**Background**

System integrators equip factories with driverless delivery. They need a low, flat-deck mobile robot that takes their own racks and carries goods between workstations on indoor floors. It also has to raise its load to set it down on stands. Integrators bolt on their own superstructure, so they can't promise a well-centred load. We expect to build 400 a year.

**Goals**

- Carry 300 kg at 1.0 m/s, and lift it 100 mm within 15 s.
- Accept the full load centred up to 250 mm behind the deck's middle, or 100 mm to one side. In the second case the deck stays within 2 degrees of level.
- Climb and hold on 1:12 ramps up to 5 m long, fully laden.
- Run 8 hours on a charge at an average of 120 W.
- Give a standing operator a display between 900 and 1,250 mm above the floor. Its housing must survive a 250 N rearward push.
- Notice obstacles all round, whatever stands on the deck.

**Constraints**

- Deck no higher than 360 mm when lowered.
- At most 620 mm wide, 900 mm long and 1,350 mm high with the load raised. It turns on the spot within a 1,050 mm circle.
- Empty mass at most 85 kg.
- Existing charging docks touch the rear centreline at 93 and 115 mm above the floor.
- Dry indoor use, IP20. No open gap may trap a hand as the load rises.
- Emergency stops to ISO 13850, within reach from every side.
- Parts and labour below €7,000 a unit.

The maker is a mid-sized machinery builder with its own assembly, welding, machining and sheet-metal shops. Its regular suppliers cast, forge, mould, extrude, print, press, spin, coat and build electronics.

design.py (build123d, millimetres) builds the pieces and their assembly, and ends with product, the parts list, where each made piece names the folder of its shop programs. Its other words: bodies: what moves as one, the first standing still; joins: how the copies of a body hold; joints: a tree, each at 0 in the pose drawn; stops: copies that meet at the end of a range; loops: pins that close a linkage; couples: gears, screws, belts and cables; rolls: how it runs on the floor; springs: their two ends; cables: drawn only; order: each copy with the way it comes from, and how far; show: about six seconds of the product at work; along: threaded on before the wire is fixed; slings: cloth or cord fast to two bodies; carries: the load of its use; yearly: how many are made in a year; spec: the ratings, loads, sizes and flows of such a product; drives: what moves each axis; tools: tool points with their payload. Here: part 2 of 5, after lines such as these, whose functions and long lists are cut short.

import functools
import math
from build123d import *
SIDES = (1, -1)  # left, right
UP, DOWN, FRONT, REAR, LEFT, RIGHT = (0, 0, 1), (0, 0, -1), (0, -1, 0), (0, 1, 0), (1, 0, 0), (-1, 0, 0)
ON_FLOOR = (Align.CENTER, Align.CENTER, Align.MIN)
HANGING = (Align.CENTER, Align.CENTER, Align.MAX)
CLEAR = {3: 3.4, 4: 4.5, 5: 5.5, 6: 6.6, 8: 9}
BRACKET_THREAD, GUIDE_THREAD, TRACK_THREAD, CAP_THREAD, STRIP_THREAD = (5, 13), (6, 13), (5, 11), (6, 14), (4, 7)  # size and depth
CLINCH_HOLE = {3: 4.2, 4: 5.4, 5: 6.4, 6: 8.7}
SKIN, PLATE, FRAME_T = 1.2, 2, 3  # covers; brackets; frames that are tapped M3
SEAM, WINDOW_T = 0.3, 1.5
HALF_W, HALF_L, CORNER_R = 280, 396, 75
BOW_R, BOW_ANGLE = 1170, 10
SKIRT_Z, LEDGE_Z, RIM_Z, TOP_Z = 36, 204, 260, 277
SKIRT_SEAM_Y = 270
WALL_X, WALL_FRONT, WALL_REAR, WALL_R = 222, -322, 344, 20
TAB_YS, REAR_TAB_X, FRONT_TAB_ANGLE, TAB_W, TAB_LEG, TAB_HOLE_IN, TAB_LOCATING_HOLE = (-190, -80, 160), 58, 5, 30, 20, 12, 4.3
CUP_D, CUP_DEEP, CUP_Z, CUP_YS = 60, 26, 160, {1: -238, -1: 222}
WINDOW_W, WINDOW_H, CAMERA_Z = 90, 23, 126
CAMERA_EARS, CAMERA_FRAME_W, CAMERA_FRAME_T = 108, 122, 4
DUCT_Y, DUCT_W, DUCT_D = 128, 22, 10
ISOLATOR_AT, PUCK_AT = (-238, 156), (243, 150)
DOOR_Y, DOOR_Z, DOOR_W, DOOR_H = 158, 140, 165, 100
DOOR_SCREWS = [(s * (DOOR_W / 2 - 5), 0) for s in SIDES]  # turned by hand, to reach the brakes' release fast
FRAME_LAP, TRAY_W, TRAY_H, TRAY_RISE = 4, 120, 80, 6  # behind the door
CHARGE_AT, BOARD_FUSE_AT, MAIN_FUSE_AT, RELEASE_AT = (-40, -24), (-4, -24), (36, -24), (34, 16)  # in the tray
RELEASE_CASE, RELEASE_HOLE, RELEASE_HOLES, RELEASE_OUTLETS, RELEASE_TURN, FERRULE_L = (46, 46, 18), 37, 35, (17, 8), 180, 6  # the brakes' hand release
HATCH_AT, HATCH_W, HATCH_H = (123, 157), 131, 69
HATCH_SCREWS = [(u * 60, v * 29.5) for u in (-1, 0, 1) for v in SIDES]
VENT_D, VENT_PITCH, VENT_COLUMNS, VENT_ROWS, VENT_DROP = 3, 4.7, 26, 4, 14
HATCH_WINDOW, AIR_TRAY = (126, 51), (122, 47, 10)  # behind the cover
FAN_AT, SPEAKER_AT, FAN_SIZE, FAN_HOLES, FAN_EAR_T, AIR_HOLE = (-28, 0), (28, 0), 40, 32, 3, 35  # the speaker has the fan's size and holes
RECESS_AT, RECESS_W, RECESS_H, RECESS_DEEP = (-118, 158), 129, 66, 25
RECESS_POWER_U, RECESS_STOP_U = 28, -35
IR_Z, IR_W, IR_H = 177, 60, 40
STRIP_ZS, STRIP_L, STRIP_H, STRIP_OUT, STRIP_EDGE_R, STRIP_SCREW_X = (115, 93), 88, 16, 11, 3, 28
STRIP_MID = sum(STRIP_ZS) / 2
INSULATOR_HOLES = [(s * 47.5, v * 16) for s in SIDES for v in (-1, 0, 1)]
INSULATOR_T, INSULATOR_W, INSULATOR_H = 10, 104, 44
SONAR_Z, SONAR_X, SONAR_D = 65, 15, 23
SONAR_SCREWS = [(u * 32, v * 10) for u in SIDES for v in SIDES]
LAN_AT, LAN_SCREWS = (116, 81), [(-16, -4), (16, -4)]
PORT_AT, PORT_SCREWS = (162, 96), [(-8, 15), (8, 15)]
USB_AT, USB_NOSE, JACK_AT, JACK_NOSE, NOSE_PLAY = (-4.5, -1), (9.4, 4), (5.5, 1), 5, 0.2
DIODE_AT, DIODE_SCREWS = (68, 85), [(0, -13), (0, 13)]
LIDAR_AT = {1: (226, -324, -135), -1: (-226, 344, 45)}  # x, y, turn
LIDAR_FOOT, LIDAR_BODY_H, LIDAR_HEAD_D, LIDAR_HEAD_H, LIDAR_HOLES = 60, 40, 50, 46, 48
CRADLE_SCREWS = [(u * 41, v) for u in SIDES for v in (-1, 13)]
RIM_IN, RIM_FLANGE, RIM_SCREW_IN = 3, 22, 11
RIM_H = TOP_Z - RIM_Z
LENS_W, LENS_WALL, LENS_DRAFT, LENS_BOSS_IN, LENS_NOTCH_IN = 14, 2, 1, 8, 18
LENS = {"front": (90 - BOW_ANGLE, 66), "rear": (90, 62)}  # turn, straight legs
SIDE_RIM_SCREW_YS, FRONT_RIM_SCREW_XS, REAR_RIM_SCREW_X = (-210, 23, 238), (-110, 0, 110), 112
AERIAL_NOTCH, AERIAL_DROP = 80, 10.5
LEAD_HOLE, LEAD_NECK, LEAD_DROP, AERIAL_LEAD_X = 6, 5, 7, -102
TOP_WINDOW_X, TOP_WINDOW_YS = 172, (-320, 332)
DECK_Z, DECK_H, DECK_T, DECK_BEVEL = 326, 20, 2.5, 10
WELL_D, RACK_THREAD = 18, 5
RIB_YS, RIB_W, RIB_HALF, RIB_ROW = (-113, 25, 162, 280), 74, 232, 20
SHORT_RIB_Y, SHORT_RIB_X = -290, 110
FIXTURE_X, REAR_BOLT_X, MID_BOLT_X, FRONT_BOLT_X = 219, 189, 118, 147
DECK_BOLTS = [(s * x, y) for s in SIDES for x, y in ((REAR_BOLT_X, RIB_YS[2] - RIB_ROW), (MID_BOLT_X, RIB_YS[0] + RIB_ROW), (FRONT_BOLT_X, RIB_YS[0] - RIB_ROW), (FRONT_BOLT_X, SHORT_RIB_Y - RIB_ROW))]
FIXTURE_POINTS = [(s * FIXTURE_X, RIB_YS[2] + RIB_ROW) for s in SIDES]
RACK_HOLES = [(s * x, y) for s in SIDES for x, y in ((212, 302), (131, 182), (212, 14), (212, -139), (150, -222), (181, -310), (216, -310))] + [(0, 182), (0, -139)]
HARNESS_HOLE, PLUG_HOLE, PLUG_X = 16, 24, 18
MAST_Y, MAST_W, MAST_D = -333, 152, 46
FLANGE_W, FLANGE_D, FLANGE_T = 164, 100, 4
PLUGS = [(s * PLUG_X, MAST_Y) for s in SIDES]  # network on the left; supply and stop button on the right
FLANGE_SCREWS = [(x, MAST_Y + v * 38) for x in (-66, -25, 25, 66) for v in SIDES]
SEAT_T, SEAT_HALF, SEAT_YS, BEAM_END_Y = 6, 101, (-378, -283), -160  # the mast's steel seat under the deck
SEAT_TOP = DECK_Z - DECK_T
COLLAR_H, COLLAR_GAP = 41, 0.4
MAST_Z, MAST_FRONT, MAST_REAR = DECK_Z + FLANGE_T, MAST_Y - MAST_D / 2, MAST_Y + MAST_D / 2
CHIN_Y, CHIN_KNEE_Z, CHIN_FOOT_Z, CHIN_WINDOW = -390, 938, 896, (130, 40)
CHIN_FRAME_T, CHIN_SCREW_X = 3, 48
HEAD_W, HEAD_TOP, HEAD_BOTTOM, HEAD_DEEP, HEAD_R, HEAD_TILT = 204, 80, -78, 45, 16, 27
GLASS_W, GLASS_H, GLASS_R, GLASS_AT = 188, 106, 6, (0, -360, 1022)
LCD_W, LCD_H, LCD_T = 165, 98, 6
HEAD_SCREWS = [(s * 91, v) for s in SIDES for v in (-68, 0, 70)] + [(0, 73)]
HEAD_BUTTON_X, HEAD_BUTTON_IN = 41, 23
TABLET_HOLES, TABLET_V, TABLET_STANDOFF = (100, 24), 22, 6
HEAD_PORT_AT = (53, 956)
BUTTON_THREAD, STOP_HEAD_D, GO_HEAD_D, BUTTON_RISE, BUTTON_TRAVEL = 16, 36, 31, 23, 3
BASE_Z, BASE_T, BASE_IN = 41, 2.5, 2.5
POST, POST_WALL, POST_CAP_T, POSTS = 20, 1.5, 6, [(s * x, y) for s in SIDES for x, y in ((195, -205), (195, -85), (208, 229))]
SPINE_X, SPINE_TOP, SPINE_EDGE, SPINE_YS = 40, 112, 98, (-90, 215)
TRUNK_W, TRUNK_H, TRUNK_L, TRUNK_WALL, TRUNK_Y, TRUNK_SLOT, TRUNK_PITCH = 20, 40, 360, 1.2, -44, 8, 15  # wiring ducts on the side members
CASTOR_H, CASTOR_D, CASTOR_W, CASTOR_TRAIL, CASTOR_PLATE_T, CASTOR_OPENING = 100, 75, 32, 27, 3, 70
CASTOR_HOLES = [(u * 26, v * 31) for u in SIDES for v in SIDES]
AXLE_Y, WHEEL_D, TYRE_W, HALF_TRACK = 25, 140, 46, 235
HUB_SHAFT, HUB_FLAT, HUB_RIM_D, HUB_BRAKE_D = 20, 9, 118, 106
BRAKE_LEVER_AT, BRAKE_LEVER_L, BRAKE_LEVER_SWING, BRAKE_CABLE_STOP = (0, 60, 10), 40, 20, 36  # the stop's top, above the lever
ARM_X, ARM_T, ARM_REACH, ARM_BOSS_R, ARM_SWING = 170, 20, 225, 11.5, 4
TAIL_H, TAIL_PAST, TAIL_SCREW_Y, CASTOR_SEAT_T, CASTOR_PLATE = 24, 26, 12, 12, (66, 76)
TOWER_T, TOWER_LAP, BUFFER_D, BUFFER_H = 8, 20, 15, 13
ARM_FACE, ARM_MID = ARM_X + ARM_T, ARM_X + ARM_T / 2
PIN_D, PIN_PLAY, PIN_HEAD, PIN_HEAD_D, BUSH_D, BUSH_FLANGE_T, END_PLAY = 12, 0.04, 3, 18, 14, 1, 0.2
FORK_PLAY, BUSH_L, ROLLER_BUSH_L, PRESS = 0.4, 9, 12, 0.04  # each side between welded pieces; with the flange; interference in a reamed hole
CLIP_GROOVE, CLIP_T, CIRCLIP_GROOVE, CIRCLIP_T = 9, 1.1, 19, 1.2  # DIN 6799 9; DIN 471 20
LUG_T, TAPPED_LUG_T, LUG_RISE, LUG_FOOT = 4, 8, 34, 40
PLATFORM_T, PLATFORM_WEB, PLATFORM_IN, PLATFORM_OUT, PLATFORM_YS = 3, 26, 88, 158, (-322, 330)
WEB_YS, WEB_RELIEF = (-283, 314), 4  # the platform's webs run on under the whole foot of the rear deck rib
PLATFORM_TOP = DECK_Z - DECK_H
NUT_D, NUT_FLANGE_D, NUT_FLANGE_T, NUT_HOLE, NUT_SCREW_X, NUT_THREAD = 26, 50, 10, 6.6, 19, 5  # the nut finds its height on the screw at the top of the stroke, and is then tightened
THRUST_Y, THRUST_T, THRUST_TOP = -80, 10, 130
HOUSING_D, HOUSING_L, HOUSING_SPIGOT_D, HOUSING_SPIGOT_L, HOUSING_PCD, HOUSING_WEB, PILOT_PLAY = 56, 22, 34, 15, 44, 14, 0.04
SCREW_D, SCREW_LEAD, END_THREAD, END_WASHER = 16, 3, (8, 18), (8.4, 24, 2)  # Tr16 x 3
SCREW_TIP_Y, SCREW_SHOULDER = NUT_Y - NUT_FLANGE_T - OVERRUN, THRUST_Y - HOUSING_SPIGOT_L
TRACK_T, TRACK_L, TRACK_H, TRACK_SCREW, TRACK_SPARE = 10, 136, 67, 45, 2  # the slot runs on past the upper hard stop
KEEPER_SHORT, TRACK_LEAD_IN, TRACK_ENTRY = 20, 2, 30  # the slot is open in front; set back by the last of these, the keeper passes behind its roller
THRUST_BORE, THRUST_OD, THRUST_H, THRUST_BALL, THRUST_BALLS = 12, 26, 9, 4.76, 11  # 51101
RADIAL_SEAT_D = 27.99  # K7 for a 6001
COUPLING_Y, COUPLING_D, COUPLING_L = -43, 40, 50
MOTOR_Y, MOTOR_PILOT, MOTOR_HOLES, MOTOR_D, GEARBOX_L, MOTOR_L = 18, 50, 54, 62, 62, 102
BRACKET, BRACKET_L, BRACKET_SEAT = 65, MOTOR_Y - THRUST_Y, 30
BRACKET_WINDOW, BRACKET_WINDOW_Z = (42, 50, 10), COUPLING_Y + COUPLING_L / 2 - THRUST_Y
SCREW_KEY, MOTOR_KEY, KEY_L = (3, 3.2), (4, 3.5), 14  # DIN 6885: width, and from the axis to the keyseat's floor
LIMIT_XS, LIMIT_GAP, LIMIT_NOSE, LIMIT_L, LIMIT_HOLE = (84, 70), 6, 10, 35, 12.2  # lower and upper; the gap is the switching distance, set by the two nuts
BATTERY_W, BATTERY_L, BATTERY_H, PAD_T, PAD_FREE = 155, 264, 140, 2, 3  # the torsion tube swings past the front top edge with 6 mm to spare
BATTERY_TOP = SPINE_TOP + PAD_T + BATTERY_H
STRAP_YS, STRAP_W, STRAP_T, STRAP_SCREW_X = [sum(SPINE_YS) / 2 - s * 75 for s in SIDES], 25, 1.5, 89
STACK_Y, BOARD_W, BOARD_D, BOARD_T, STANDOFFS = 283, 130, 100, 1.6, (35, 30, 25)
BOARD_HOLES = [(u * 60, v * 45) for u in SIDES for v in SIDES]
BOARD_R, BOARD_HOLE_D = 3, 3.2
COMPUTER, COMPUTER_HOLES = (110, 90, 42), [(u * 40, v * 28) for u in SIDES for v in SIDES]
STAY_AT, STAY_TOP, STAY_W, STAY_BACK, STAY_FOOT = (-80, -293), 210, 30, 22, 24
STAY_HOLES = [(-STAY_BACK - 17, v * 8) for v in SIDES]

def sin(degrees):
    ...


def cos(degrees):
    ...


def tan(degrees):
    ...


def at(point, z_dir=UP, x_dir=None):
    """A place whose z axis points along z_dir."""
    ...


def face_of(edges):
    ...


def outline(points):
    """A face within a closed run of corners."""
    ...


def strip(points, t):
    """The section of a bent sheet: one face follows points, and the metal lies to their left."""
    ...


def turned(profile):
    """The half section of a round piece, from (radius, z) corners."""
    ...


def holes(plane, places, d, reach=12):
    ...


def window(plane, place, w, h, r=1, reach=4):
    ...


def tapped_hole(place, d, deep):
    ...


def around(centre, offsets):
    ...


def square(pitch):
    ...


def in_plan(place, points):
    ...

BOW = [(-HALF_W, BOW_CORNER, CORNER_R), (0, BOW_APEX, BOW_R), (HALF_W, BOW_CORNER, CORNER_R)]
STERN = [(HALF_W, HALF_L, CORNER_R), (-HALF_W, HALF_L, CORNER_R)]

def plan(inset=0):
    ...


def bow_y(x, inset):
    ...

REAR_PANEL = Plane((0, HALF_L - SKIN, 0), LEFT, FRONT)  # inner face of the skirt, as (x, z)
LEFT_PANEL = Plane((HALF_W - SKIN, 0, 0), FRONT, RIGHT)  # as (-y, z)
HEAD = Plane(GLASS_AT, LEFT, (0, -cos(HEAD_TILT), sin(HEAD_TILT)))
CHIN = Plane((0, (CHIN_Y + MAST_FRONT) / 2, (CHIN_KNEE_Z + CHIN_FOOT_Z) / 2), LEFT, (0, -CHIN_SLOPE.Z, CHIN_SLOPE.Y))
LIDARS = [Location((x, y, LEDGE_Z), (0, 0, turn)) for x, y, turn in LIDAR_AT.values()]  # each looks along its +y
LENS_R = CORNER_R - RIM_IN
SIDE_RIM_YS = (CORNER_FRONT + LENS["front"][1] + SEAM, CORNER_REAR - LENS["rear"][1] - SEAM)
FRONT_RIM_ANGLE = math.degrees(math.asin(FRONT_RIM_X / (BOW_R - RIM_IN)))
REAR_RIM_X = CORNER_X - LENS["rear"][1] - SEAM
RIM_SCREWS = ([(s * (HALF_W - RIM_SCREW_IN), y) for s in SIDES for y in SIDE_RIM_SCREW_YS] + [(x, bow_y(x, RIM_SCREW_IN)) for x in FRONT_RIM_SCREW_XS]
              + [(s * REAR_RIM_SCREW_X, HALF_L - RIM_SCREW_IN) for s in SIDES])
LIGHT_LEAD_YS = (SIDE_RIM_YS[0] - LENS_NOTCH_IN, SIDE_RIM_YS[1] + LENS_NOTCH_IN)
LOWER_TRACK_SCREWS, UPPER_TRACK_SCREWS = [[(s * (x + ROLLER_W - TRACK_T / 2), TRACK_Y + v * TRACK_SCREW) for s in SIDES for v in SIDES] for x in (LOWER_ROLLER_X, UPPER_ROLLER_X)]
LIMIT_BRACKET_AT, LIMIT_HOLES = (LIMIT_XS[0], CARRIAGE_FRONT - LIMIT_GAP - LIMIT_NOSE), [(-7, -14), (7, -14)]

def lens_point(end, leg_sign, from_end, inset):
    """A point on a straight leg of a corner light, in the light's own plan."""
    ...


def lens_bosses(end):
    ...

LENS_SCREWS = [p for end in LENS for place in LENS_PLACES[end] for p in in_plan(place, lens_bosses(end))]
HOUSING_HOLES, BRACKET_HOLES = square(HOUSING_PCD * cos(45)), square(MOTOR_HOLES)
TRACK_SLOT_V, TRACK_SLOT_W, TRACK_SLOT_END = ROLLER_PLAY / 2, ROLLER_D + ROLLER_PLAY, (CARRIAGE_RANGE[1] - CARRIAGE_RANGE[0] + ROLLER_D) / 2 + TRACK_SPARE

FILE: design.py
def track_outline(allowance=0):
    """The roller bears on the long bar; the keeper stops the deck from tipping off it."""
    half, top, r = TRACK_L / 2, TRACK_H - LUG_RISE, TRACK_SLOT_W / 2 - allowance
    keeper, lead, end = KEEPER_SHORT - half, TRACK_LEAD_IN, TRACK_SLOT_END - allowance
    floor, roof = TRACK_SLOT_V - r, TRACK_SLOT_V + r
    return outline([(-half, -LUG_RISE, 3), (half, -LUG_RISE, 3), (half, top, 20), (keeper, top, 8), (keeper, roof + lead), (keeper + 2 * lead, roof),
                    (end, roof, r), (end, floor, r), (2 * lead - half, floor), (-half, floor - lead)])


def roller_track(allowance):
    with BuildPart() as track:
        extrude(track_outline(allowance), amount=TRACK_T)
    return track.part


def make_roller_track():
    with BuildPart() as track:
        add(roller_track(0))
        for s in SIDES:
            tapped_hole(at((s * TRACK_SCREW, -LUG_RISE, TRACK_T / 2), FRONT), *TRACK_THREAD)
    return track.part


def make_bearing_housing():
    """Seats for a 6001 in the spigot and a 51101 at the back."""
    spigot, nose, body, seat = HOUSING_SPIGOT_D / 2, -HOUSING_SPIGOT_L, (HOUSING_D - PILOT_PLAY) / 2, RADIAL_SEAT_D / 2
    with BuildPart() as housing:
        revolve(turned([(14.5, nose), (spigot - 0.5, nose), (spigot, nose + 0.5), (spigot, 0), (body - 0.5, 0), (body, 0.5), (body, HOUSING_L - 0.5), (body - 0.5, HOUSING_L),
                        (13.6, HOUSING_L), (13.1, HOUSING_L - 0.5), (13.1, HOUSING_WEB), (7.5, HOUSING_WEB), (7.5, nose + 9), (11.5, nose + 9), (11.5, nose + 8), (seat, nose + 8), (seat, nose + 0.5)]), Axis.Z)
        holes(Plane.XY, HOUSING_HOLES, CLEAR[5], HOUSING_L)
    return housing.part


def make_motor_bracket():
    """Bored in one set-up for the bearing housing and the gearbox's pilot, which puts the motor in line with the screw."""
    with BuildPart() as bracket:
        Box(BRACKET, BRACKET, BRACKET_L, align=ON_FLOOR)
        Hole(MOTOR_PILOT / 2)
        Cylinder(HOUSING_D / 2, BRACKET_SEAT, align=ON_FLOOR, mode=Mode.SUBTRACT)
        window(Plane.XZ, (0, BRACKET_WINDOW_Z), *BRACKET_WINDOW, BRACKET)  # for the coupling's clamp screws
        for u, v in BRACKET_HOLES:
            tapped_hole(at((u, v, 0), DOWN), *BRACKET_THREAD)
            tapped_hole(Pos(u, v, BRACKET_L), *BRACKET_THREAD)
    return bracket.part


def make_lift_platform():
    front, rear = PLATFORM_YS
    ear_x, ear_y = DECK_BOLTS[0]
    edge = [(PLATFORM_OUT, front, 6), (PLATFORM_OUT, ear_y - 40, 10), (ear_x + 11, ear_y - 14, 8), (ear_x + 11, ear_y + 14, 8), (PLATFORM_OUT, ear_y + 40, 10), (PLATFORM_OUT - 20, rear, 6)]
    mid, length, root = sum(WEB_YS) / 2, WEB_YS[1] - WEB_YS[0], PLATFORM_IN + 2 * PLATFORM_T
    with BuildPart() as platform:
        extrude(outline(edge + [(-x, y, r) for x, y, r in reversed(edge)]), amount=-PLATFORM_T)
        with BuildSketch(), Locations((0, mid)):  # the opening, with a round relief at each end of each web
            Rectangle(2 * root, length)
            with GridLocations(0, length + WEB_RELIEF, 1, 2):
                SlotCenterToCenter(2 * root, WEB_RELIEF)
        extrude(amount=-PLATFORM_T, mode=Mode.SUBTRACT)
        for s in SIDES:  # a web folded down from each side of the opening
            web = strip([(root, 0), (PLATFORM_IN, 0, 2 * PLATFORM_T), (PLATFORM_IN, -PLATFORM_WEB)], PLATFORM_T)
            extrude(Plane((0, mid, 0), (s, 0, 0), (0, -s, 0)) * web, amount=length / 2, both=True)
        holes(Plane.XY, DECK_BOLTS, CLINCH_HOLE[6])
        holes(Plane.XY, UPPER_TRACK_SCREWS, CLEAR[5])
    return platform.part


def make_mast_seat():
    """The mast is screwed through the deck into this plate, so that a push on the head goes into the platform."""
    with BuildPart() as seat:
        with Locations((0, sum(SEAT_YS) / 2)):
            Box(2 * SEAT_HALF, SEAT_YS[1] - SEAT_YS[0], SEAT_T, align=HANGING)
        holes(Plane.XY, FLANGE_SCREWS, 4)
        holes(Plane.XY, PLUGS, BUTTON_THREAD + 0.2)
        for s in SIDES:
            window(Plane.XY, (s * 62, MAST_Y), 44, 40, 12, SEAT_T)
    return seat.part


def make_mast_beam():
    high = SEAT_TOP - PLATFORM_TOP
    with BuildPart() as beam:
        extrude(outline([(SEAT_YS[0], 0, 3), (BEAM_END_Y, 0), (BEAM_END_Y, high, 8), (SEAT_YS[0], high)]), amount=SEAT_T)
    return beam.part


def make_limit_bracket():
    with BuildPart() as bracket:
        extrude(Plane.YZ * strip([(-22, 0), (0, 0, 2 * PLATE), (0, LUG_RISE + 12)], PLATE), amount=13, both=True)
        holes(Plane.XZ, [(0, LUG_RISE)], LIMIT_HOLE)
        holes(Plane.XY, LIMIT_HOLES, CLINCH_HOLE[4])
    return bracket.part


def make_battery_strap():
    side, top = BATTERY_W / 2 + 1, BATTERY_TOP - SPINE_TOP
    with BuildPart() as strap:
        run = [(-SPINE_EDGE, 0), (-side, 0, 2 * STRAP_T), (-side, top, STRAP_T), (side, top, STRAP_T), (side, 0, 2 * STRAP_T), (SPINE_EDGE, 0)]
        extrude(Plane.XZ * strip(run, STRAP_T), amount=STRAP_W / 2, both=True)
        holes(Plane.XY, [(s * STRAP_SCREW_X, 0) for s in SIDES], CLEAR[4])
    return strap.part


def make_harness_stay():
    """Carries the fixed end of the loop that hangs from the deck."""
    top, back = STAY_TOP - BASE_Z - DECK_T, -STAY_BACK
    with BuildPart() as stay:
        extrude(Plane.XZ * strip([(back - STAY_FOOT, 0), (back, 0, 2 * DECK_T), (back, top, DECK_T), (STAY_W / 2, top)], DECK_T), amount=STAY_W / 2, both=True)
        holes(Plane.XY, STAY_HOLES, CLEAR[4])
        holes(Plane.XY.offset(top), [(0, 0)], HARNESS_HOLE)
    return stay.part


def card(t, extra=()):
    with BuildPart() as part:
        with BuildSketch():
            RectangleRounded(BOARD_W, BOARD_D, BOARD_R)
        extrude(amount=t)
        holes(Plane.XY, BOARD_HOLES + list(extra), BOARD_HOLE_D)
    return part.part


def socket_place(way, along):
    """The mouth of a socket, on the board's edge."""
    return (way[0] * BOARD_W / 2, along) if way[0] else (along, way[1] * BOARD_D / 2)


def make_power_board():
    return card(BOARD_T)


def make_motion_board():
    return card(BOARD_T)


def make_computer_shelf():
    return card(PLATE, COMPUTER_HOLES)


# ---------------------------------------------------------------- body shell

SKIRT_H = LEDGE_Z - SKIN - SKIRT_Z


def make_front_skirt():
    with BuildPart() as skirt:
        run = [(-HALF_W, SKIRT_SEAM_Y), *BOW, (HALF_W, SKIRT_SEAM_Y)]
        extrude(Plane.XY.offset(SKIRT_Z) * strip(run, SKIN), amount=SKIRT_H)
        window(Plane.XZ.offset(HALF_L), (0, CAMERA_Z), WINDOW_W, WINDOW_H, WINDOW_H / 2)
        window(LEFT_PANEL, (-DOOR_Y, DOOR_Z), DOOR_W + 2 * SEAM, DOOR_H + 2 * SEAM, 3)
        for s, y in CUP_YS.items():
            holes(Plane.YZ.offset(s * HALF_W), [(y, CUP_Z)], CUP_D, 4)
    return skirt.part


INSULATOR_SCREWS = around((0, STRIP_MID), INSULATOR_HOLES)
PANEL_SCREWS = around((0, SONAR_Z), SONAR_SCREWS) + around(LAN_AT, LAN_SCREWS) + around(PORT_AT, PORT_SCREWS) + around(DIODE_AT, DIODE_SCREWS)


def service_openings(plane, place):
    """The sockets' noses stand in these, level with the outside."""
    usb, jack = around(place, [USB_AT, JACK_AT])
    holes(plane, [jack], JACK_NOSE + 2 * NOSE_PLAY, 4)
    window(plane, usb, USB_NOSE[0] + 2 * NOSE_PLAY, USB_NOSE[1] + 2 * NOSE_PLAY, 1.7)


def make_rear_skirt():
    with BuildPart() as skirt:
        extrude(Plane.XY.offset(SKIRT_Z) * strip([(HALF_W, SKIRT_SEAM_Y), *STERN, (-HALF_W, SKIRT_SEAM_Y)], SKIN), amount=SKIRT_H)
        window(REAR_PANEL, HATCH_AT, HATCH_W + 2 * SEAM, HATCH_H + 2 * SEAM, 3)
        window(REAR_PANEL, RECESS_AT, RECESS_W, RECESS_H)
        window(REAR_PANEL, (0, IR_Z), IR_W + 2 * SEAM, IR_H + 2 * SEAM)
        for z in STRIP_ZS:
            window(REAR_PANEL, (0, z), STRIP_L + 2, STRIP_H + 2, STRIP_H / 2 + 1)
        holes(REAR_PANEL, [(s * SONAR_X, SONAR_Z) for s in SIDES], SONAR_D)
        window(REAR_PANEL, LAN_AT, 12.5, 11, 0.6)
        service_openings(REAR_PANEL, PORT_AT)
        holes(REAR_PANEL, INSULATOR_SCREWS + PANEL_SCREWS, CLEAR[3])
    return skirt.part


def ledge_part(way):
    """The white shoulder under the lidar slot, before (-1) or behind (1) the skirt's seam."""
    with BuildPart() as ledge:
        extrude(plan(), amount=-SKIN)
        window(Plane.XY, (0, (WALL_FRONT + WALL_REAR) / 2), 2 * (WALL_X - SKIN), WALL_REAR - WALL_FRONT - 2 * SKIN, WALL_R - SKIN)
        for place in LIDARS:
            window(Plane(Pos(0, 0, -LEDGE_Z) * place), (0, -5), LIDAR_FOOT + 2, LIDAR_FOOT + 12, 3)
            holes(Plane.XY, in_plan(place, CRADLE_SCREWS), CLEAR[3])
        holes(Plane.XY, [ISOLATOR_AT], 22.3)
        holes(Plane.XY, [PUCK_AT], BUTTON_THREAD + 0.2)
        split(bisect_by=Plane((0, SKIRT_SEAM_Y, 0), z_dir=(0, way, 0)))
    return ledge.part


def make_ledge():
    return ledge_part(-1)


def make_rear_ledge():
    return ledge_part(1)


WALL_STOP = 47  # the walls end this far short of each lidar's axis


def lead_notch(plane, u, drop):
    """Open to the wall's top edge, so that a lead goes in with its plug on and its grommet round it."""
    holes(plane, [(u, TOP_Z - LEDGE_Z - drop)], LEAD_HOLE, 4)
    with Locations(plane), Locations((u, TOP_Z - LEDGE_Z)):
        Box(LEAD_NECK, 2 * drop, 8, mode=Mode.SUBTRACT)


def slot_wall(run, x, lead_ys):
    with BuildPart() as wall:
        extrude(strip(run, SKIN), amount=TOP_Z - LEDGE_Z)
        for y in lead_ys:
            lead_notch(Plane.YZ.offset(x), y, LEAD_DROP)
    return wall.part


def make_front_slot_wall():
    return slot_wall([(-WALL_X, LIDAR_AT[-1][1] - WALL_STOP), (-WALL_X, WALL_FRONT, WALL_R), (LIDAR_AT[1][0] - WALL_STOP, WALL_FRONT)], -WALL_X, LIGHT_LEAD_YS)


def make_rear_slot_wall():
    with BuildPart() as wall:
        add(slot_wall([(WALL_X, LIDAR_AT[1][1] + WALL_STOP), (WALL_X, WALL_REAR, WALL_R), (LIDAR_AT[-1][0] + WALL_STOP, WALL_REAR)], WALL_X, LIGHT_LEAD_YS))
        lead_notch(Plane.XZ.offset(-WALL_REAR), AERIAL_LEAD_X, AERIAL_DROP)
    return wall.part


def make_slot_pillar():
    with BuildPart() as pillar:
        half = DUCT_W / 2
        extrude(strip([(0, half), (-DUCT_D, half, 2 * SKIN), (-DUCT_D, -half, 2 * SKIN), (0, -half)], SKIN), amount=TOP_Z - LEDGE_Z)
    return pillar.part


def make_skirt_tab():
    with BuildPart() as tab:
        extrude(Plane.XZ * strip([(-TAB_LEG, 0), (0, 0, 2 * PLATE), (0, TAB_LEG)], PLATE), amount=TAB_W / 2, both=True)
        holes(Plane.XY, [(-TAB_HOLE_IN, 0)], CLINCH_HOLE[4])
    return tab.part


CUP_PROFILE = [(BUTTON_THREAD / 2 + 0.1, -SKIN), (CUP_D / 2 - 1.1, -SKIN, 4 + SKIN), (CUP_D / 2 - 0.1, CUP_DEEP)]


def make_stop_cup():
    """Its rim stands in the skirt's hole; z runs from its floor to the rim."""
    with BuildPart() as cup:
        revolve(Plane.XZ * strip(CUP_PROFILE, SKIN), Axis.Z)
    return cup.part


def tray(w, h, floor):
    """A folded tray of these inside sizes, open at z = 0."""
    with BuildPart() as part:
        for plane, half, length in ((Plane.XZ, w / 2, h), (Plane.YZ, h / 2, w)):
            run = [(half + SKIN, 0), (half + SKIN, floor + SKIN, 2 * SKIN), (-half - SKIN, floor + SKIN, 2 * SKIN), (-half - SKIN, 0)]
            extrude(plane * strip(run, SKIN), amount=length / 2 - SKIN, both=True)
    return part.part


RECESS_FLOOR = RECESS_DEEP - SKIN


def recess(w, h, large, small):
    with BuildPart() as part:
        add(tray(w, h, RECESS_FLOOR))
        holes(Plane.XY.offset(RECESS_FLOOR), [large], 22.3)
        holes(Plane.XY.offset(RECESS_FLOOR), small, BUTTON_THREAD + 0.2)
    return part.part


def make_button_recess():
    return recess(RECESS_W, RECESS_H, (RECESS_POWER_U, 0), [(RECESS_STOP_U, 0)])


def make_fuse_tray():
    with BuildPart() as part:
        add(recess(TRAY_W, TRAY_H, MAIN_FUSE_AT, [CHARGE_AT, BOARD_FUSE_AT]))
        holes(Plane.XY.offset(RECESS_FLOOR), [RELEASE_AT], RELEASE_HOLE)
        holes(Plane.XY.offset(RECESS_FLOOR), around(RELEASE_AT, square(RELEASE_HOLES)), CLEAR[3])
    return part.part


def panel(w, h, t, r, places=(), d=0):
    with BuildPart() as part:
        with BuildSketch():
            RectangleRounded(w, h, r)
            if places:
                with Locations(*places):
                    Circle(d / 2, mode=Mode.SUBTRACT)
        extrude(amount=t)
    return part.part

def make_rear_hatch():
    with BuildPart() as hatch:
        with BuildSketch():
            RectangleRounded(HATCH_W, HATCH_H, 3)
            with Locations(*HATCH_SCREWS):
                Circle(CLEAR[3] / 2, mode=Mode.SUBTRACT)
            with Locations((0, -VENT_DROP)), GridLocations(VENT_PITCH, VENT_PITCH, VENT_COLUMNS, VENT_ROWS):
                Circle(VENT_D / 2, mode=Mode.SUBTRACT)
        extrude(amount=SKIN)
    return hatch.part


FAN_SCREWS, SPEAKER_SCREWS = around(FAN_AT, square(FAN_HOLES)), around(SPEAKER_AT, square(FAN_HOLES))


def make_air_tray():
    """On the back of the hatch: it opens every vent hole to the fan and the speaker, which come off with the cover."""
    with BuildPart() as part:
        add(tray(*AIR_TRAY))
        holes(Plane.XY.offset(AIR_TRAY[2]), [FAN_AT, SPEAKER_AT], AIR_HOLE)
        holes(Plane.XY.offset(AIR_TRAY[2]), FAN_SCREWS + SPEAKER_SCREWS, CLINCH_HOLE[3])
    return part.part


def make_hatch_frame():
    with BuildPart() as frame:
        add(panel(HATCH_W + 2 * FRAME_LAP, HATCH_H + 2 * FRAME_LAP, FRAME_T, 3, HATCH_SCREWS, 3))
        window(Plane.XY, (0, 0), *HATCH_WINDOW)
    return frame.part


def make_side_door():
    return panel(DOOR_W, DOOR_H, SKIN, 3, DOOR_SCREWS, CLEAR[3])


def make_door_frame():
    with BuildPart() as frame:
        add(panel(DOOR_W + 2 * FRAME_LAP, DOOR_H + 2 * FRAME_LAP, FRAME_T, 3, DOOR_SCREWS, 3))
        window(Plane.XY, (0, TRAY_RISE), TRAY_W, TRAY_H)
    return frame.part


def make_camera_frame():
    with BuildPart() as frame:
        add(panel(CAMERA_FRAME_W, WINDOW_H + 14, CAMERA_FRAME_T, 3, [(s * CAMERA_EARS / 2, 0) for s in SIDES], 3))
        window(Plane.XY, (0, 0), WINDOW_W + 1, WINDOW_H + 1, WINDOW_H / 2 + 0.5)
    return frame.part


def make_docking_window():
    return panel(IR_W, IR_H, WINDOW_T, 1)


def make_charging_strip():
    with BuildPart() as bar:
        with BuildSketch():
            SlotOverall(STRIP_L, STRIP_H)
        extrude(amount=STRIP_OUT + SKIN)
        fillet(bar.edges().group_by(Axis.Z)[-1], STRIP_EDGE_R)
        for s in SIDES:
            tapped_hole(at((s * STRIP_SCREW_X, 0, 0), DOWN), *STRIP_THREAD)
    return bar.part


STRIP_SCREWS = [(s * STRIP_SCREW_X, z) for z in STRIP_ZS for s in SIDES]


def make_strip_insulator():
    with BuildPart() as insulator:
        with BuildSketch():
            RectangleRounded(INSULATOR_W, INSULATOR_H, 3)
        extrude(amount=INSULATOR_T)
        holes(Plane.XY, INSULATOR_HOLES, 3)
        holes(Plane.XY, around((0, -STRIP_MID), STRIP_SCREWS), CLEAR[4])
    return insulator.part


def make_lidar_cradle():
    """Hangs under the ledge; its upright back closes the corner of the slot."""
    half, floor, back = LIDAR_FOOT / 2 + 1.5, -LIDAR_BODY_H - PLATE, -LIDAR_FOOT / 2 - 5
    with BuildPart() as cradle:
        run = [(-47, -SKIN - PLATE), (-half - PLATE, -SKIN - PLATE, PLATE), (-half - PLATE, floor, 2 * PLATE), (half + PLATE, floor, 2 * PLATE), (half + PLATE, -SKIN - PLATE, PLATE), (47, -SKIN - PLATE)]
        extrude(Plane.XZ.offset(-6) * strip(run, PLATE), amount=13, both=True)
        run = [(back - PLATE, TOP_Z - LEDGE_Z - 2), (back - PLATE, floor, 2 * PLATE), (LIDAR_FOOT / 2, floor)]
        extrude(Plane.YZ * strip(run, PLATE), amount=half - PLATE, both=True)
        holes(Plane.XY.offset(floor), square(LIDAR_HOLES), CLINCH_HOLE[3], 4)
        holes(Plane.XY, CRADLE_SCREWS, CLINCH_HOLE[3], 4)
        window(Plane.XZ.offset(-back), (0, -LIDAR_BODY_H / 2), 20, 12, 5)
    return cradle.part


# ---------------------------------------------------------------- light rim and top plate

def make_top_plate():
    with BuildPart() as top:
        extrude(plan(), amount=PLATE)
        window(Plane.XY, (0, sum(TOP_WINDOW_YS) / 2), 2 * TOP_WINDOW_X, TOP_WINDOW_YS[1] - TOP_WINDOW_YS[0], 10)
        window(Plane.XY, (0, DECK_BOLTS[0][1]), 2 * (REAR_BOLT_X + 17), 86, 10)
        holes(Plane.XY, POSTS, CLEAR[6])
        holes(Plane.XY, RIM_SCREWS, CLEAR[4])
        holes(Plane.XY, LENS_SCREWS, CLEAR[3])
    return top.part


def rim_section():
    return strip([(0, -RIM_H), (0, 0, 2 * SKIN), (-RIM_FLANGE, 0)], SKIN)


def side_rim(side):
    with BuildPart() as rim:
        extrude(Plane.XZ.offset(-SIDE_RIM_YS[0]) * rim_section(), amount=SIDE_RIM_YS[1] - SIDE_RIM_YS[0], dir=REAR)
        holes(Plane.XY, [(RIM_IN - RIM_SCREW_IN, y) for y in SIDE_RIM_SCREW_YS], CLINCH_HOLE[4], 3)
        if side < 0:
            mirror(about=Plane.YZ, mode=Mode.REPLACE)
    return rim.part


def make_left_rim():
    return side_rim(1)


def make_right_rim():
    return side_rim(-1)


def make_rear_rim():
    """Notched for the aerial, which stands on a lug folded down from the flange; a second fold is the back of the notch."""
    mid, lug_y, back = (REAR_RIM_X + AERIAL_NOTCH) / 2, -RIM_FLANGE / 2 + 0.5, -RIM_FLANGE - 8
    with BuildPart() as rim:
        for s in SIDES:
            extrude(Plane.YZ.offset(s * mid) * rim_section(), amount=REAR_RIM_X - mid, both=True)
        with Locations((0, -RIM_FLANGE - 3, 0)):
            Box(2 * REAR_RIM_X, 10, SKIN, align=HANGING)
        extrude(Plane.YZ * strip([(back, 0), (back - 4, 0, 2 * SKIN), (back - 4, -RIM_H)], SKIN), amount=AERIAL_NOTCH + 12, both=True)
        run = [(-AERIAL_NOTCH + 6, -RIM_H - 1), (-AERIAL_NOTCH + 6, 0, 2 * SKIN), (-AERIAL_NOTCH, 0)]
        extrude(Plane.XZ.offset(-lug_y) * strip(run, SKIN), amount=7, both=True)
        holes(Plane.YZ.offset(-AERIAL_NOTCH + 6), [(lug_y, -AERIAL_DROP)], 6.5, 2)
        holes(Plane.XY, [(s * REAR_RIM_SCREW_X, RIM_IN - RIM_SCREW_IN) for s in SIDES], CLINCH_HOLE[4], 3)
    return rim.part


def bow_band(inset, width):
    """A band along the bow, between the front corner lights."""
    arcs = [[Vector(r * sin(a), BOW_R - HALF_L - r * cos(a)) for a in (-FRONT_RIM_ANGLE, 0, FRONT_RIM_ANGLE)] for r in (BOW_R - inset, BOW_R - inset - width)]
    return face_of([Edge.make_three_point_arc(*arc) for arc in arcs] + [Edge.make_line(arcs[0][k], arcs[1][k]) for k in (0, -1)])


def make_front_rim():
    with BuildPart() as rim:
        extrude(bow_band(RIM_IN, SKIN), amount=-RIM_H)
    return rim.part


def make_front_rim_flange():
    with BuildPart() as flange:
        extrude(bow_band(RIM_IN + SKIN, RIM_FLANGE - SKIN), amount=-SKIN)
        holes(Plane.XY, [(x, bow_y(x, RIM_SCREW_IN)) for x in FRONT_RIM_SCREW_XS], CLINCH_HOLE[4])
    return flange.part


def lens_band(end, inset, width, short):
    turn = LENS[end][0]
    r = LENS_R - inset
    return strip([lens_point(end, -1, short, inset), (r / cos(turn / 2), 0, r), lens_point(end, 1, short, inset)], width)


def lens_trough(end, wall):
    """The outside of a corner light (wall = 0), or the room in it."""
    deep = RIM_H - wall
    lean = deep * tan(LENS_DRAFT)
    return [lens_band(end, wall, LENS_W - 2 * wall, wall), Pos(0, 0, -deep) * lens_band(end, wall + lean, LENS_W - 2 * wall - 2 * lean, wall + lean)]


def corner_light(end):
    with BuildPart() as lens:
        loft(lens_trough(end, 0), ruled=True)
        with BuildPart(mode=Mode.SUBTRACT) as room:
            loft(lens_trough(end, LENS_WALL), ruled=True)
            fillet(room.edges().filter_by_position(Axis.Z, -RIM_H, -1), LENS_WALL / 3)
        with Locations(*lens_bosses(end)):
            Cone(3.4, 3.1, RIM_H - 1, align=HANGING)
            Cone(1.1, 1.2, 13, align=HANGING, mode=Mode.SUBTRACT)
        for s in SIDES:  # notches for the strip's lead
            with Locations(Location((*lens_point(end, s, LENS_NOTCH_IN, LENS_W - 1), 0), (0, 0, s * LENS[end][0] / 2))):
                Box(4, 4, 4, align=HANGING, mode=Mode.SUBTRACT)
    return lens.part


def make_front_light():
    return corner_light("front")


def make_rear_light():
    return corner_light("rear")


# ---------------------------------------------------------------- deck

DECK_HOLES = [(DECK_BOLTS + FIXTURE_POINTS, WELL_D), (RACK_HOLES, CLINCH_HOLE[RACK_THREAD]), (FLANGE_SCREWS, CLEAR[5]), (PLUGS, PLUG_HOLE)]


def deck_form(inset, high=DECK_H):
    """The deck as a solid, with its top at z = 0, taken in all over by inset."""
    with BuildPart() as form:
        extrude(Plane.XY.offset(-inset) * plan(inset), amount=inset - high)
        chamfer(form.edges().group_by(Axis.Z)[-1], DECK_BEVEL - inset * (2 - math.sqrt(2)))
        creases = [e for e in form.edges() if e.bounding_box().size.Z < 0.01 and e.center().Z > 1 - DECK_H]
        fillet(creases, 2 * DECK_T - inset)
    return form.part


def make_deck():
    with BuildPart() as deck:
        add(deck_form(0))
        add(deck_form(DECK_T), mode=Mode.SUBTRACT)
        for places, d in DECK_HOLES:
            holes(Plane.XY, places, d, 3)
    return deck.part


def rib_section():
    half, high = RIB_W / 2, DECK_H - DECK_T
    return Plane.YZ * strip([(-half, high), (-half, 0, 2 * PLATE), (half, 0, 2 * PLATE), (half, high)], PLATE)


def make_short_deck_rib():
    """One each side of the mast's seat; turned round, it serves the right."""
    with BuildPart() as rib:
        extrude(rib_section().moved(Pos(SHORT_RIB_X, 0)), amount=RIB_HALF - SHORT_RIB_X, dir=LEFT)
        holes(Plane.XY, [(FRONT_BOLT_X, v * RIB_ROW) for v in SIDES], CLEAR[6])
    return rib.part


def make_deck_rib():
    """One pattern of holes serves all four places."""
    with BuildPart() as rib:
        extrude(rib_section(), amount=RIB_HALF, both=True)
        for s in SIDES:
            holes(Plane.XY, [(s * REAR_BOLT_X, -RIB_ROW), (s * MID_BOLT_X, RIB_ROW), (s * FRONT_BOLT_X, -RIB_ROW)], CLEAR[6])
            holes(Plane.XY, [(s * FIXTURE_X, RIB_ROW)], CLINCH_HOLE[6])
            holes(Plane.XY, [(s * UPPER_TRACK_SCREWS[0][0], UPPER_TRACK_SCREWS[0][1] - RIB_YS[0])], 12)
    return rib.part


# ---------------------------------------------------------------- mast and head

def make_mast_flange():
    with BuildPart() as flange:
        add(panel(FLANGE_W, FLANGE_D, FLANGE_T, 6))
        window(Plane.XY, (0, 0), 120, 28, 10, FLANGE_T)
        with Locations((0, -MAST_Y, FLANGE_T)), Locations(*FLANGE_SCREWS):
            CounterSinkHole(CLEAR[4] / 2, 4.5, counter_sink_angle=90)
    return flange.part


def make_mast_collar():
    x, y = MAST_W / 2 + COLLAR_GAP + SKIN, MAST_D / 2 + COLLAR_GAP + SKIN
    with BuildPart() as collar:
        extrude(strip([(x, 0), (x, y, 2 * SKIN), (-x, y, 2 * SKIN), (-x, 0)], SKIN), amount=COLLAR_H)
    return collar.part


def head_back_z(y):
    back = HEAD.from_local_coords((0, 0, -HEAD_DEEP))
    return back.Z + (y - back.Y) / tan(HEAD_TILT)


def head_bottom_z(y):
    heel = HEAD.from_local_coords((0, HEAD_BOTTOM - SEAM, -HEAD_DEEP))
    return heel.Z + (heel.Y - y) * tan(HEAD_TILT)


def make_mast_channel():
    """The back and both sides, which run on into the cheeks of the chin."""
    half, root = MAST_W / 2, MAST_REAR - 2 * SKIN
    heel = HEAD.from_local_coords((0, HEAD_BOTTOM - SEAM, -HEAD_DEEP))
    side = [(root, MAST_Z), (root, head_back_z(root)), (heel.Y, heel.Z), (CHIN_Y, head_bottom_z(CHIN_Y)), (CHIN_Y, CHIN_KNEE_Z, 2 * SKIN), (MAST_FRONT, CHIN_FOOT_Z, SKIN), (MAST_FRONT, MAST_Z)]
    with BuildPart() as mast:
        back = strip([(half, root), (half, MAST_REAR, 2 * SKIN), (-half, MAST_REAR, 2 * SKIN), (-half, root)], SKIN)
        extrude(Plane.XY.offset(MAST_Z) * back, amount=head_back_z(root) - MAST_Z)
        with Locations((0, MAST_REAR - SKIN / 2, head_back_z(MAST_REAR - SKIN))):
            Box(MAST_W - 6 * SKIN, SKIN, 5, align=HANGING)
        for x in (-half, half - SKIN):
            extrude(Plane.YZ.offset(x) * outline(side), amount=SKIN)
        service_openings(Plane.XZ.offset(-MAST_REAR), HEAD_PORT_AT)
    return mast.part


def make_mast_front():
    run = [(CHIN_Y, head_bottom_z(CHIN_Y + SKIN)), (CHIN_Y, CHIN_KNEE_Z, 2 * SKIN), (MAST_FRONT, CHIN_FOOT_Z, SKIN), (MAST_FRONT, MAST_Z)]
    with BuildPart() as front:
        extrude(Plane.YZ * strip(run, SKIN), amount=MAST_W / 2 - SKIN, both=True)
        window(CHIN, (0, 0), CHIN_WINDOW[0] + 2 * SEAM, CHIN_WINDOW[1] + 2 * SEAM, 4, 2)
    return front.part


def make_chin_frame():
    with BuildPart() as frame:
        add(panel(MAST_W - 8, CHIN_WINDOW[1] + 7, CHIN_FRAME_T, 3))
        window(Plane.XY, (0, -3), 78, 16, 4)
        with Locations(*[(s * CHIN_SCREW_X, -3, CHIN_FRAME_T) for s in SIDES]):
            CounterSinkHole(CLEAR[3] / 2, 3.4, counter_sink_angle=90)
    return frame.part


def make_chin_window():
    return panel(*CHIN_WINDOW, WINDOW_T, 4)


def head_plate(inset, t):
    with BuildPart() as plate:
        with BuildSketch(), Locations((0, (HEAD_TOP + HEAD_BOTTOM) / 2)):
            RectangleRounded(HEAD_W - 2 * inset, HEAD_TOP - HEAD_BOTTOM - 2 * inset, HEAD_R - inset)
        extrude(amount=t)
    return plate.part


def make_head_face():
    with BuildPart() as face:
        add(head_plate(0, SKIN))
        window(Plane.XY, (0, 0), GLASS_W + 2 * SEAM, GLASS_H + 2 * SEAM, GLASS_R + SEAM)
    return face.part


def make_screen_seat():
    with BuildPart() as seat:
        add(panel(GLASS_W + 9, GLASS_H + 14, SKIN, 4))
        window(Plane.XY, (0, 0), LCD_W + 2, LCD_H + 2)
    return seat.part


def make_head_wrap():
    half = HEAD_W / 2
    run = [(0.1, HEAD_BOTTOM), (half, HEAD_BOTTOM, HEAD_R), (half, HEAD_TOP, HEAD_R), (-half, HEAD_TOP, HEAD_R), (-half, HEAD_BOTTOM, HEAD_R), (-0.1, HEAD_BOTTOM)]
    with BuildPart() as wrap:
        extrude(Plane.XY.offset(-HEAD_DEEP) * strip(run, SKIN), amount=HEAD_DEEP - SKIN)
        holes(Plane.XZ.offset(-HEAD_TOP), [(s * HEAD_BUTTON_X, -HEAD_BUTTON_IN) for s in SIDES], BUTTON_THREAD + 0.2, 3)
    return wrap.part


def make_head_frame():
    with BuildPart() as frame:
        add(head_plate(SKIN, FRAME_T))
        window(Plane.XY, (0, -1), HEAD_W - 34, HEAD_TOP - HEAD_BOTTOM - 20, 10)
        holes(Plane.XY, HEAD_SCREWS, 3)
    return frame.part


TABLET_POINTS = [(u * TABLET_HOLES[0] / 2, TABLET_V + v * TABLET_HOLES[1] / 2) for u in SIDES for v in SIDES]


def make_head_back():
    with BuildPart() as back:
        add(head_plate(SKIN + SEAM, PLATE))
        window(Plane.XY, (0, -34), 130, 66, 8)
        holes(Plane.XY, HEAD_SCREWS, CLEAR[3])
    return back.part


# ---------------------------------------------------------------- standard parts

KEY = {3: 2, 4: 2.5, 5: 3, 6: 4, 8: 5}


def hexagon(across, z0, z1, mode=Mode.ADD):
    r = across / math.sqrt(3)
    extrude(Plane.XY.offset(z0) * outline([(r * cos(a), r * sin(a)) for a in range(0, 360, 60)]), amount=z1 - z0, mode=mode)


def shank(d, length):
    return [(0, -length), (0.39 * d, -length), (d / 2, 0.11 * d - length)]


@functools.cache
def button_screw(d, length):
    """ISO 7380."""
    head, high = {3: (5.7, 1.65), 4: (7.6, 2.2), 5: (9.5, 2.75), 6: (10.5, 3.3), 8: (14, 4.4)}[d]
    with BuildPart() as screw:
        revolve(turned(shank(d, length) + [(d / 2, 0), (head / 2, 0), (head / 2, 0.2 * high), (0.36 * head, high, 0.3 * head), (0, high)]), Axis.Z)
        hexagon(KEY[d], 0.35 * high, high, Mode.SUBTRACT)
    return screw.part


@functools.cache
def cap_screw(d, length):
    """ISO 4762."""
    head, across = {3: (5.5, 2.5), 5: (8.5, 4), 8: (13, 6)}[d]
    with BuildPart() as screw:
        revolve(turned(shank(d, length) + [(d / 2, 0), (head / 2, 0), (head / 2, 0.9 * d), (0.45 * head, d), (0, d)]), Axis.Z)
        hexagon(across, d / 2, d, Mode.SUBTRACT)
    return screw.part


@functools.cache
def sunk_screw(d, length):
    """ISO 10642."""
    with BuildPart() as screw:
        revolve(turned(shank(d, length) + [(d / 2, -0.62 * d), (1.12 * d, 0), (0, 0)]), Axis.Z)
        hexagon(KEY[d], -0.45 * d, 0, Mode.SUBTRACT)
    return screw.part


def make_tapping_screw():
    with BuildPart() as screw:
        revolve(turned([(0, -9.5), (0.3, -9.5), (1.45, -7.2), (1.45, 0), (2.75, 0), (2.75, 1.4), (1.8, 2.4), (0, 2.4)]), Axis.Z)
        with Locations((0, 0, 2.4)), PolarLocations(0, 2, angular_range=180):
            Box(3, 0.7, 2.4, mode=Mode.SUBTRACT)
    return screw.part


def make_thumb_screw():
    """Its neck seats on the side door at z = 0."""
    with BuildPart() as screw:
        revolve(turned(shank(3, 6) + [(1.5, 0), (3, 0), (3, 5), (6, 5), (6, 7.5), (0, 7.5)]), Axis.Z)
    return screw.part


def shoulder_screw(d, length, size, thread_l):
    """ISO 7379; the shoulder seats at z = 0."""
    r, (head, high, across) = d / 2 - 0.02, {8: (6.5, 5.5, 4), 10: (8, 7, 5), 12: (9, 9, 6)}[d]
    top = length + high
    with BuildPart() as screw:
        revolve(turned(shank(size, thread_l) + [(size / 2, 0), (r, 0), (r, length), (head, length), (head, top - 0.6), (head - 0.6, top), (0, top)]), Axis.Z)
        hexagon(across, top - 0.6 * high, top, Mode.SUBTRACT)
    return screw.part


@functools.cache
def nut(d, across, high):
    with BuildPart() as part:
        hexagon(across, 0, high)
        Hole(d / 2)
    return part.part


@functools.cache
def clinch_nut(d):
    body, high = {3: (6.3, 1.5), 4: (7.9, 2), 5: (8.7, 2), 6: (11, 4)}[d]
    with BuildPart() as part:
        Cylinder(body / 2, high, align=ON_FLOOR)
        Cylinder(CLINCH_HOLE[d] / 2, 0.9, align=HANGING)
        Hole(d / 2)
    return part.part


def make_e_clip():
    with BuildPart() as clip:
        with BuildSketch():
            Circle(18.5 / 2)
            Circle(CLIP_GROOVE / 2, mode=Mode.SUBTRACT)
            with Locations((6, 0)):
                Rectangle(12, 7.6, mode=Mode.SUBTRACT)
        extrude(amount=CLIP_T)
    return clip.part


def make_circlip():
    r = CIRCLIP_GROOVE / 2
    with BuildPart() as clip:
        with BuildSketch():
            with Locations((0, 0.5)):
                Circle(r + 2.1)
            with Locations((0, -r - 1.5)):
                RectangleRounded(11.6, 5, 1)
            Circle(r, mode=Mode.SUBTRACT)
            with Locations((0, -r)):
                Rectangle(3.6, r, mode=Mode.SUBTRACT)
            with Locations(*[(s * 3.8, -r - 1.5) for s in SIDES]):
                Circle(1, mode=Mode.SUBTRACT)
        extrude(amount=CIRCLIP_T)
    return clip.part


@functools.cache
def flanged_bush(length=BUSH_L, bore=PIN_D, d=BUSH_D, flange=20, flange_t=BUSH_FLANGE_T):
    """The flange stands on z = 0."""
    deep, r = flange_t - length, (d + PRESS) / 2
    with BuildPart() as bush:
        revolve(turned([(bore / 2, deep), (r - 0.2, deep), (r, deep + 0.6), (r, 0), (flange / 2, 0), (flange / 2, flange_t), (bore / 2, flange_t, 0.9)]), Axis.Z)
    return bush.part


@functools.cache
def standoff(high, male=True):
    with BuildPart() as part:
        hexagon(5.5, 0, high)
        Cylinder(1.5, 6 if male else 8, align=HANGING if male else ON_FLOOR, mode=Mode.ADD if male else Mode.SUBTRACT)
        with Locations((0, 0, high)):
            Hole(1.5, 8)
    return part.part


def make_wiring_duct():
    """With its lid on; x runs from its back, and leads leave through the slots in its walls."""
    with BuildPart() as duct:
        with Locations((TRUNK_W / 2, 0)):
            Box(TRUNK_W, TRUNK_L, TRUNK_H)
            Box(TRUNK_W - 2 * TRUNK_WALL, TRUNK_L, TRUNK_H - 2 * TRUNK_WALL, mode=Mode.SUBTRACT)
            with GridLocations(0, TRUNK_PITCH, 1, TRUNK_L // TRUNK_PITCH - 1):
                Box(TRUNK_W - 2 * TRUNK_WALL, TRUNK_SLOT, TRUNK_H, mode=Mode.SUBTRACT)
            Box(TRUNK_W - 2 * TRUNK_WALL, 2 * TRUNK_PITCH + TRUNK_SLOT, TRUNK_H, mode=Mode.SUBTRACT)  # two fingers are snapped out
    return duct.part


def make_head_standoff():
    with BuildPart() as part:
        Cylinder(3, TABLET_STANDOFF, align=ON_FLOOR)
        with Locations((0, 0, TABLET_STANDOFF)):
            Hole(1.5, 5)
    return part.part


def grommet(hole, t, wall):
    """For a panel from z = 0 down to -t."""
    r, bore, rim, lip = hole / 2, hole / 2 - wall, hole / 2 + 1.5 * wall, 1 + wall / 2
    with BuildPart() as part:
        revolve(turned([(bore, lip, wall / 2), (rim, lip, wall / 2), (rim, 0), (r, 0), (r, -t), (rim, -t), (rim, -t - lip, wall / 2), (bore, -t - lip, wall / 2)]), Axis.Z)
    return part.part


def block(w, d, h, r=2, tapped=(), size=3, deep=6):
    """The case of a bought unit, standing on its mounting face, with its tapped holes."""
    with BuildPart() as case:
        add(panel(w, d, h, r))
        if tapped:
            holes(Plane.XY, tapped, size, deep)
    return case.part


# ---------------------------------------------------------------- castors and hub motors

CASTOR_AXLE = (-CASTOR_TRAIL, 0, CASTOR_D / 2)
CASTOR_CROWN = CASTOR_H - CASTOR_PLATE_T - 9


def make_castor_plate():
    with BuildPart() as plate:
        add(Pos(0, 0, CASTOR_H - CASTOR_PLATE_T) * panel(*CASTOR_PLATE, CASTOR_PLATE_T, 6, CASTOR_HOLES, CLEAR[6]))
        under = CASTOR_H - CASTOR_PLATE_T
        revolve(turned([(0, under), (19, under), (24, under - 4), (5, under - 4), (5, CASTOR_CROWN - 3.2), (8, CASTOR_CROWN - 3.2), (6, CASTOR_CROWN - 6), (0, CASTOR_CROWN - 6)]), Axis.Z)
    return plate.part


def make_castor_fork():
    half = CASTOR_W / 2 + 1.5
    with BuildPart() as fork:
        run = [(half + 3, 0), (half + 3, CASTOR_CROWN, 6), (-half - 3, CASTOR_CROWN, 6), (-half - 3, 0)]
        extrude(Plane.YZ * strip(run, 3), amount=CASTOR_D, both=True)
        side = [(24, CASTOR_CROWN), (-24, CASTOR_CROWN), (-CASTOR_TRAIL - 11, CASTOR_D / 2 - 10, 9), (-CASTOR_TRAIL + 8, CASTOR_D / 2 - 10, 9), (24, CASTOR_CROWN - 14, 10)]
        extrude(Plane.XZ * outline(side), amount=CASTOR_W, both=True, mode=Mode.INTERSECT)
        with Locations((0, 0, CASTOR_CROWN)):
            Cone(26, 24, 4.9, align=ON_FLOOR)
            Cylinder(5.1, 20, mode=Mode.SUBTRACT)
        with Locations(at(CASTOR_AXLE, FRONT)):
            Cylinder(4, 2 * half + 6)
            with Locations((0, 0, half + 4.5), (0, 0, -half - 4.5)):
                Cylinder(6.5, 3)
    return fork.part


def make_castor_wheel():
    r, w = CASTOR_D / 2, CASTOR_W / 2
    half = [(4.05, w + 1.3), (10, w + 1.3), (11, w - 3), (r - 12, w - 3), (r - 11, w), (r, w, 10)]
    with BuildPart() as wheel:
        revolve(turned(half + [(p[0], -p[1], *p[2:]) for p in reversed(half)]), Axis.Z)
    return wheel.part


# The hub motor's z runs outward from the shoulder of its shaft.
HUB_MID = HALF_TRACK - ARM_FACE
HUB_BEARING_ZS = (HUB_MID - 24, HUB_MID + 12)


def make_hub_shaft():
    with BuildPart() as shaft:
        r, end = HUB_SHAFT / 2, -ARM_T - 1
        revolve(turned([(4, end), (r - 0.5, end), (r, end + 0.5), (r, 0), (13, 0), (13, 2), (r, 2), (r, 14), (8.5, 14), (8.5, HUB_MID + 22), (0, HUB_MID + 22), (0, HUB_MID), (4, HUB_MID)]), Axis.Z)
        with Locations((0, -HUB_FLAT - 2, 0)):
            Box(HUB_SHAFT, 4, -end, align=HANGING, mode=Mode.SUBTRACT)
    return shaft.part


def make_hub_stator():
    with BuildPart() as stator:
        revolve(turned([(8.5, -9), (14, -9), (14, -2), (33, -2), (33, -13), (51.5, -13), (51.5, 13), (33, 13), (33, 2), (14, 2), (14, 9), (8.5, 9)]), Axis.Z)
        with PolarLocations(46, 27):
            Box(14, 3, 26, mode=Mode.SUBTRACT)
    return stator.part


def make_hub_brake():
    """Keyed on the shaft; without current its springs press the lining onto the wheel's inner cover. A bracket carries the release lever and its cable's stop."""
    r, face, (_, pivot, mid), tip = HUB_BRAKE_D / 2, HUB_MID - 25.2, BRAKE_LEVER_AT, -BRAKE_LEVER_L
    top = pivot + BRAKE_CABLE_STOP
    with BuildPart() as brake:
        revolve(turned([(HUB_SHAFT / 2, 2), (r, 2, 2), (r, face), (23, face), (23, 14), (HUB_SHAFT / 2, 14)]), Axis.Z)
        extrude(Plane.XY.offset(mid - 5) * outline([(8, r - 5), (8, pivot + 6, 5), (tip + 6, top), (tip - 6, top), (tip - 6, top - 10), (tip + 14, r - 12)]), amount=3)
        with Locations((tip, top - 5, mid)):
            Box(12, 10, 10)
        with Locations(BRAKE_LEVER_AT):
            Cylinder(3, 4)
            with Locations((0, 0, 2)):
                Cylinder(4.5, 1.5, align=ON_FLOOR)
        holes(Plane.XZ.offset(-top), [(tip, mid)], 2, 10)
        holes(Plane.XZ.offset(-top), [(tip, mid)], 5.2, 6)
    return brake.part


def make_brake_lever():
    """Pulled up by its cable, it lifts the armature on a cam."""
    with BuildPart() as lever:
        with BuildSketch():
            SlotCenterPoint((-BRAKE_LEVER_L / 2, 0), (0, 0), 12)
            Circle(3.05, mode=Mode.SUBTRACT)
        extrude(amount=1.9, both=True)
    return lever.part


def make_hub_seal():
    """17 x 28 x 4; the lip is drawn free, into the shaft that it presses on."""
    with BuildPart() as seal:
        revolve(turned([(14, 0), (14, 4), (12.5, 4), (12.5, 1.2), (10.4, 1.2), (10.4, 3.8), (9, 3.8), (7.9, 2.8), (9.2, 1), (9.2, 0)]), Axis.Z)
    return seal.part


def make_hub_magnet_ring():
    with BuildPart() as magnets:
        Cylinder(HUB_RIM_D / 2, 38)
        Hole(52)
        with PolarLocations(52, 30):
            Box(6, 1.5, 38, mode=Mode.SUBTRACT)
    return magnets.part


def hub_cover(centre):
    with BuildPart() as cover:
        revolve(turned(centre + [(21, -6), (22, 1), (52, 1), (52, 0), (HUB_RIM_D / 2, 0), (HUB_RIM_D / 2, 4), (46, 4), (44, 6)]), Axis.Z)
        with Locations((0, 0, 4)), PolarLocations(HUB_RIM_D / 2 - 5, 6):
            Cylinder(3, 1.5, align=ON_FLOOR)
    return cover.part


def make_hub_outer_cover():
    return hub_cover([(0, 6), (0, 3.5), (17.5, 3.5), (17.5, -6)])


def make_hub_inner_cover():
    return hub_cover([(21, 6), (20, 10), (14, 10), (14, 5), (17.5, 5), (17.5, -6)])


def make_hub_tyre():
    r, w = WHEEL_D / 2, TYRE_W / 2
    with BuildPart() as tyre:
        revolve(turned([(HUB_RIM_D / 2, -w), (r, -w, 7), (r, w, 7), (HUB_RIM_D / 2, w)]), Axis.Z)
    return tyre.part


def make_rubber_buffer():
    with BuildPart() as buffer:
        Cylinder(BUFFER_D / 2, BUFFER_H, align=ON_FLOOR)
        Cylinder(2, 5, align=HANGING)
    return buffer.part


# ---------------------------------------------------------------- lift drive; z runs rearward along the screw

THRUST_BEARING_Y = THRUST_Y + HOUSING_WEB
LOCK_NUT_Y = THRUST_BEARING_Y + THRUST_H


KEY_Y = COUPLING_Y + 9


def key(size, z):
    """DIN 6885 form A, on the upper side of a shaft."""
    width, floor = size
    with BuildPart() as part:
        with BuildSketch(Plane((0, -floor, z), UP, FRONT)):
            SlotOverall(KEY_L, width)
        extrude(amount=width)
    return part.part


def make_lead_screw():
    r, end = SCREW_D / 2, COUPLING_Y + 18
    with BuildPart() as screw:
        revolve(turned([(0, SCREW_TIP_Y), (r - 1.5, SCREW_TIP_Y), (r, SCREW_TIP_Y + 1.5), (r, SCREW_SHOULDER), (6, SCREW_SHOULDER), (6, COUPLING_Y - 1), (5, COUPLING_Y), (5, end - 0.5), (4.5, end), (0, end)]), Axis.Z)
        add(key(SCREW_KEY, KEY_Y), mode=Mode.SUBTRACT)
        tapped_hole(at((0, 0, SCREW_TIP_Y), DOWN), *END_THREAD)
    return screw.part

def make_lead_nut():
    with BuildPart() as lead_nut:
        with BuildSketch():
            Circle(NUT_FLANGE_D / 2)
        extrude(amount=-NUT_FLANGE_T)
        Cylinder(NUT_D / 2, 30, align=ON_FLOOR)
        Hole(SCREW_D / 2 + 0.05)
        holes(Plane.XY, [(s * NUT_SCREW_X, 0) for s in SIDES], NUT_HOLE)
    return lead_nut.part
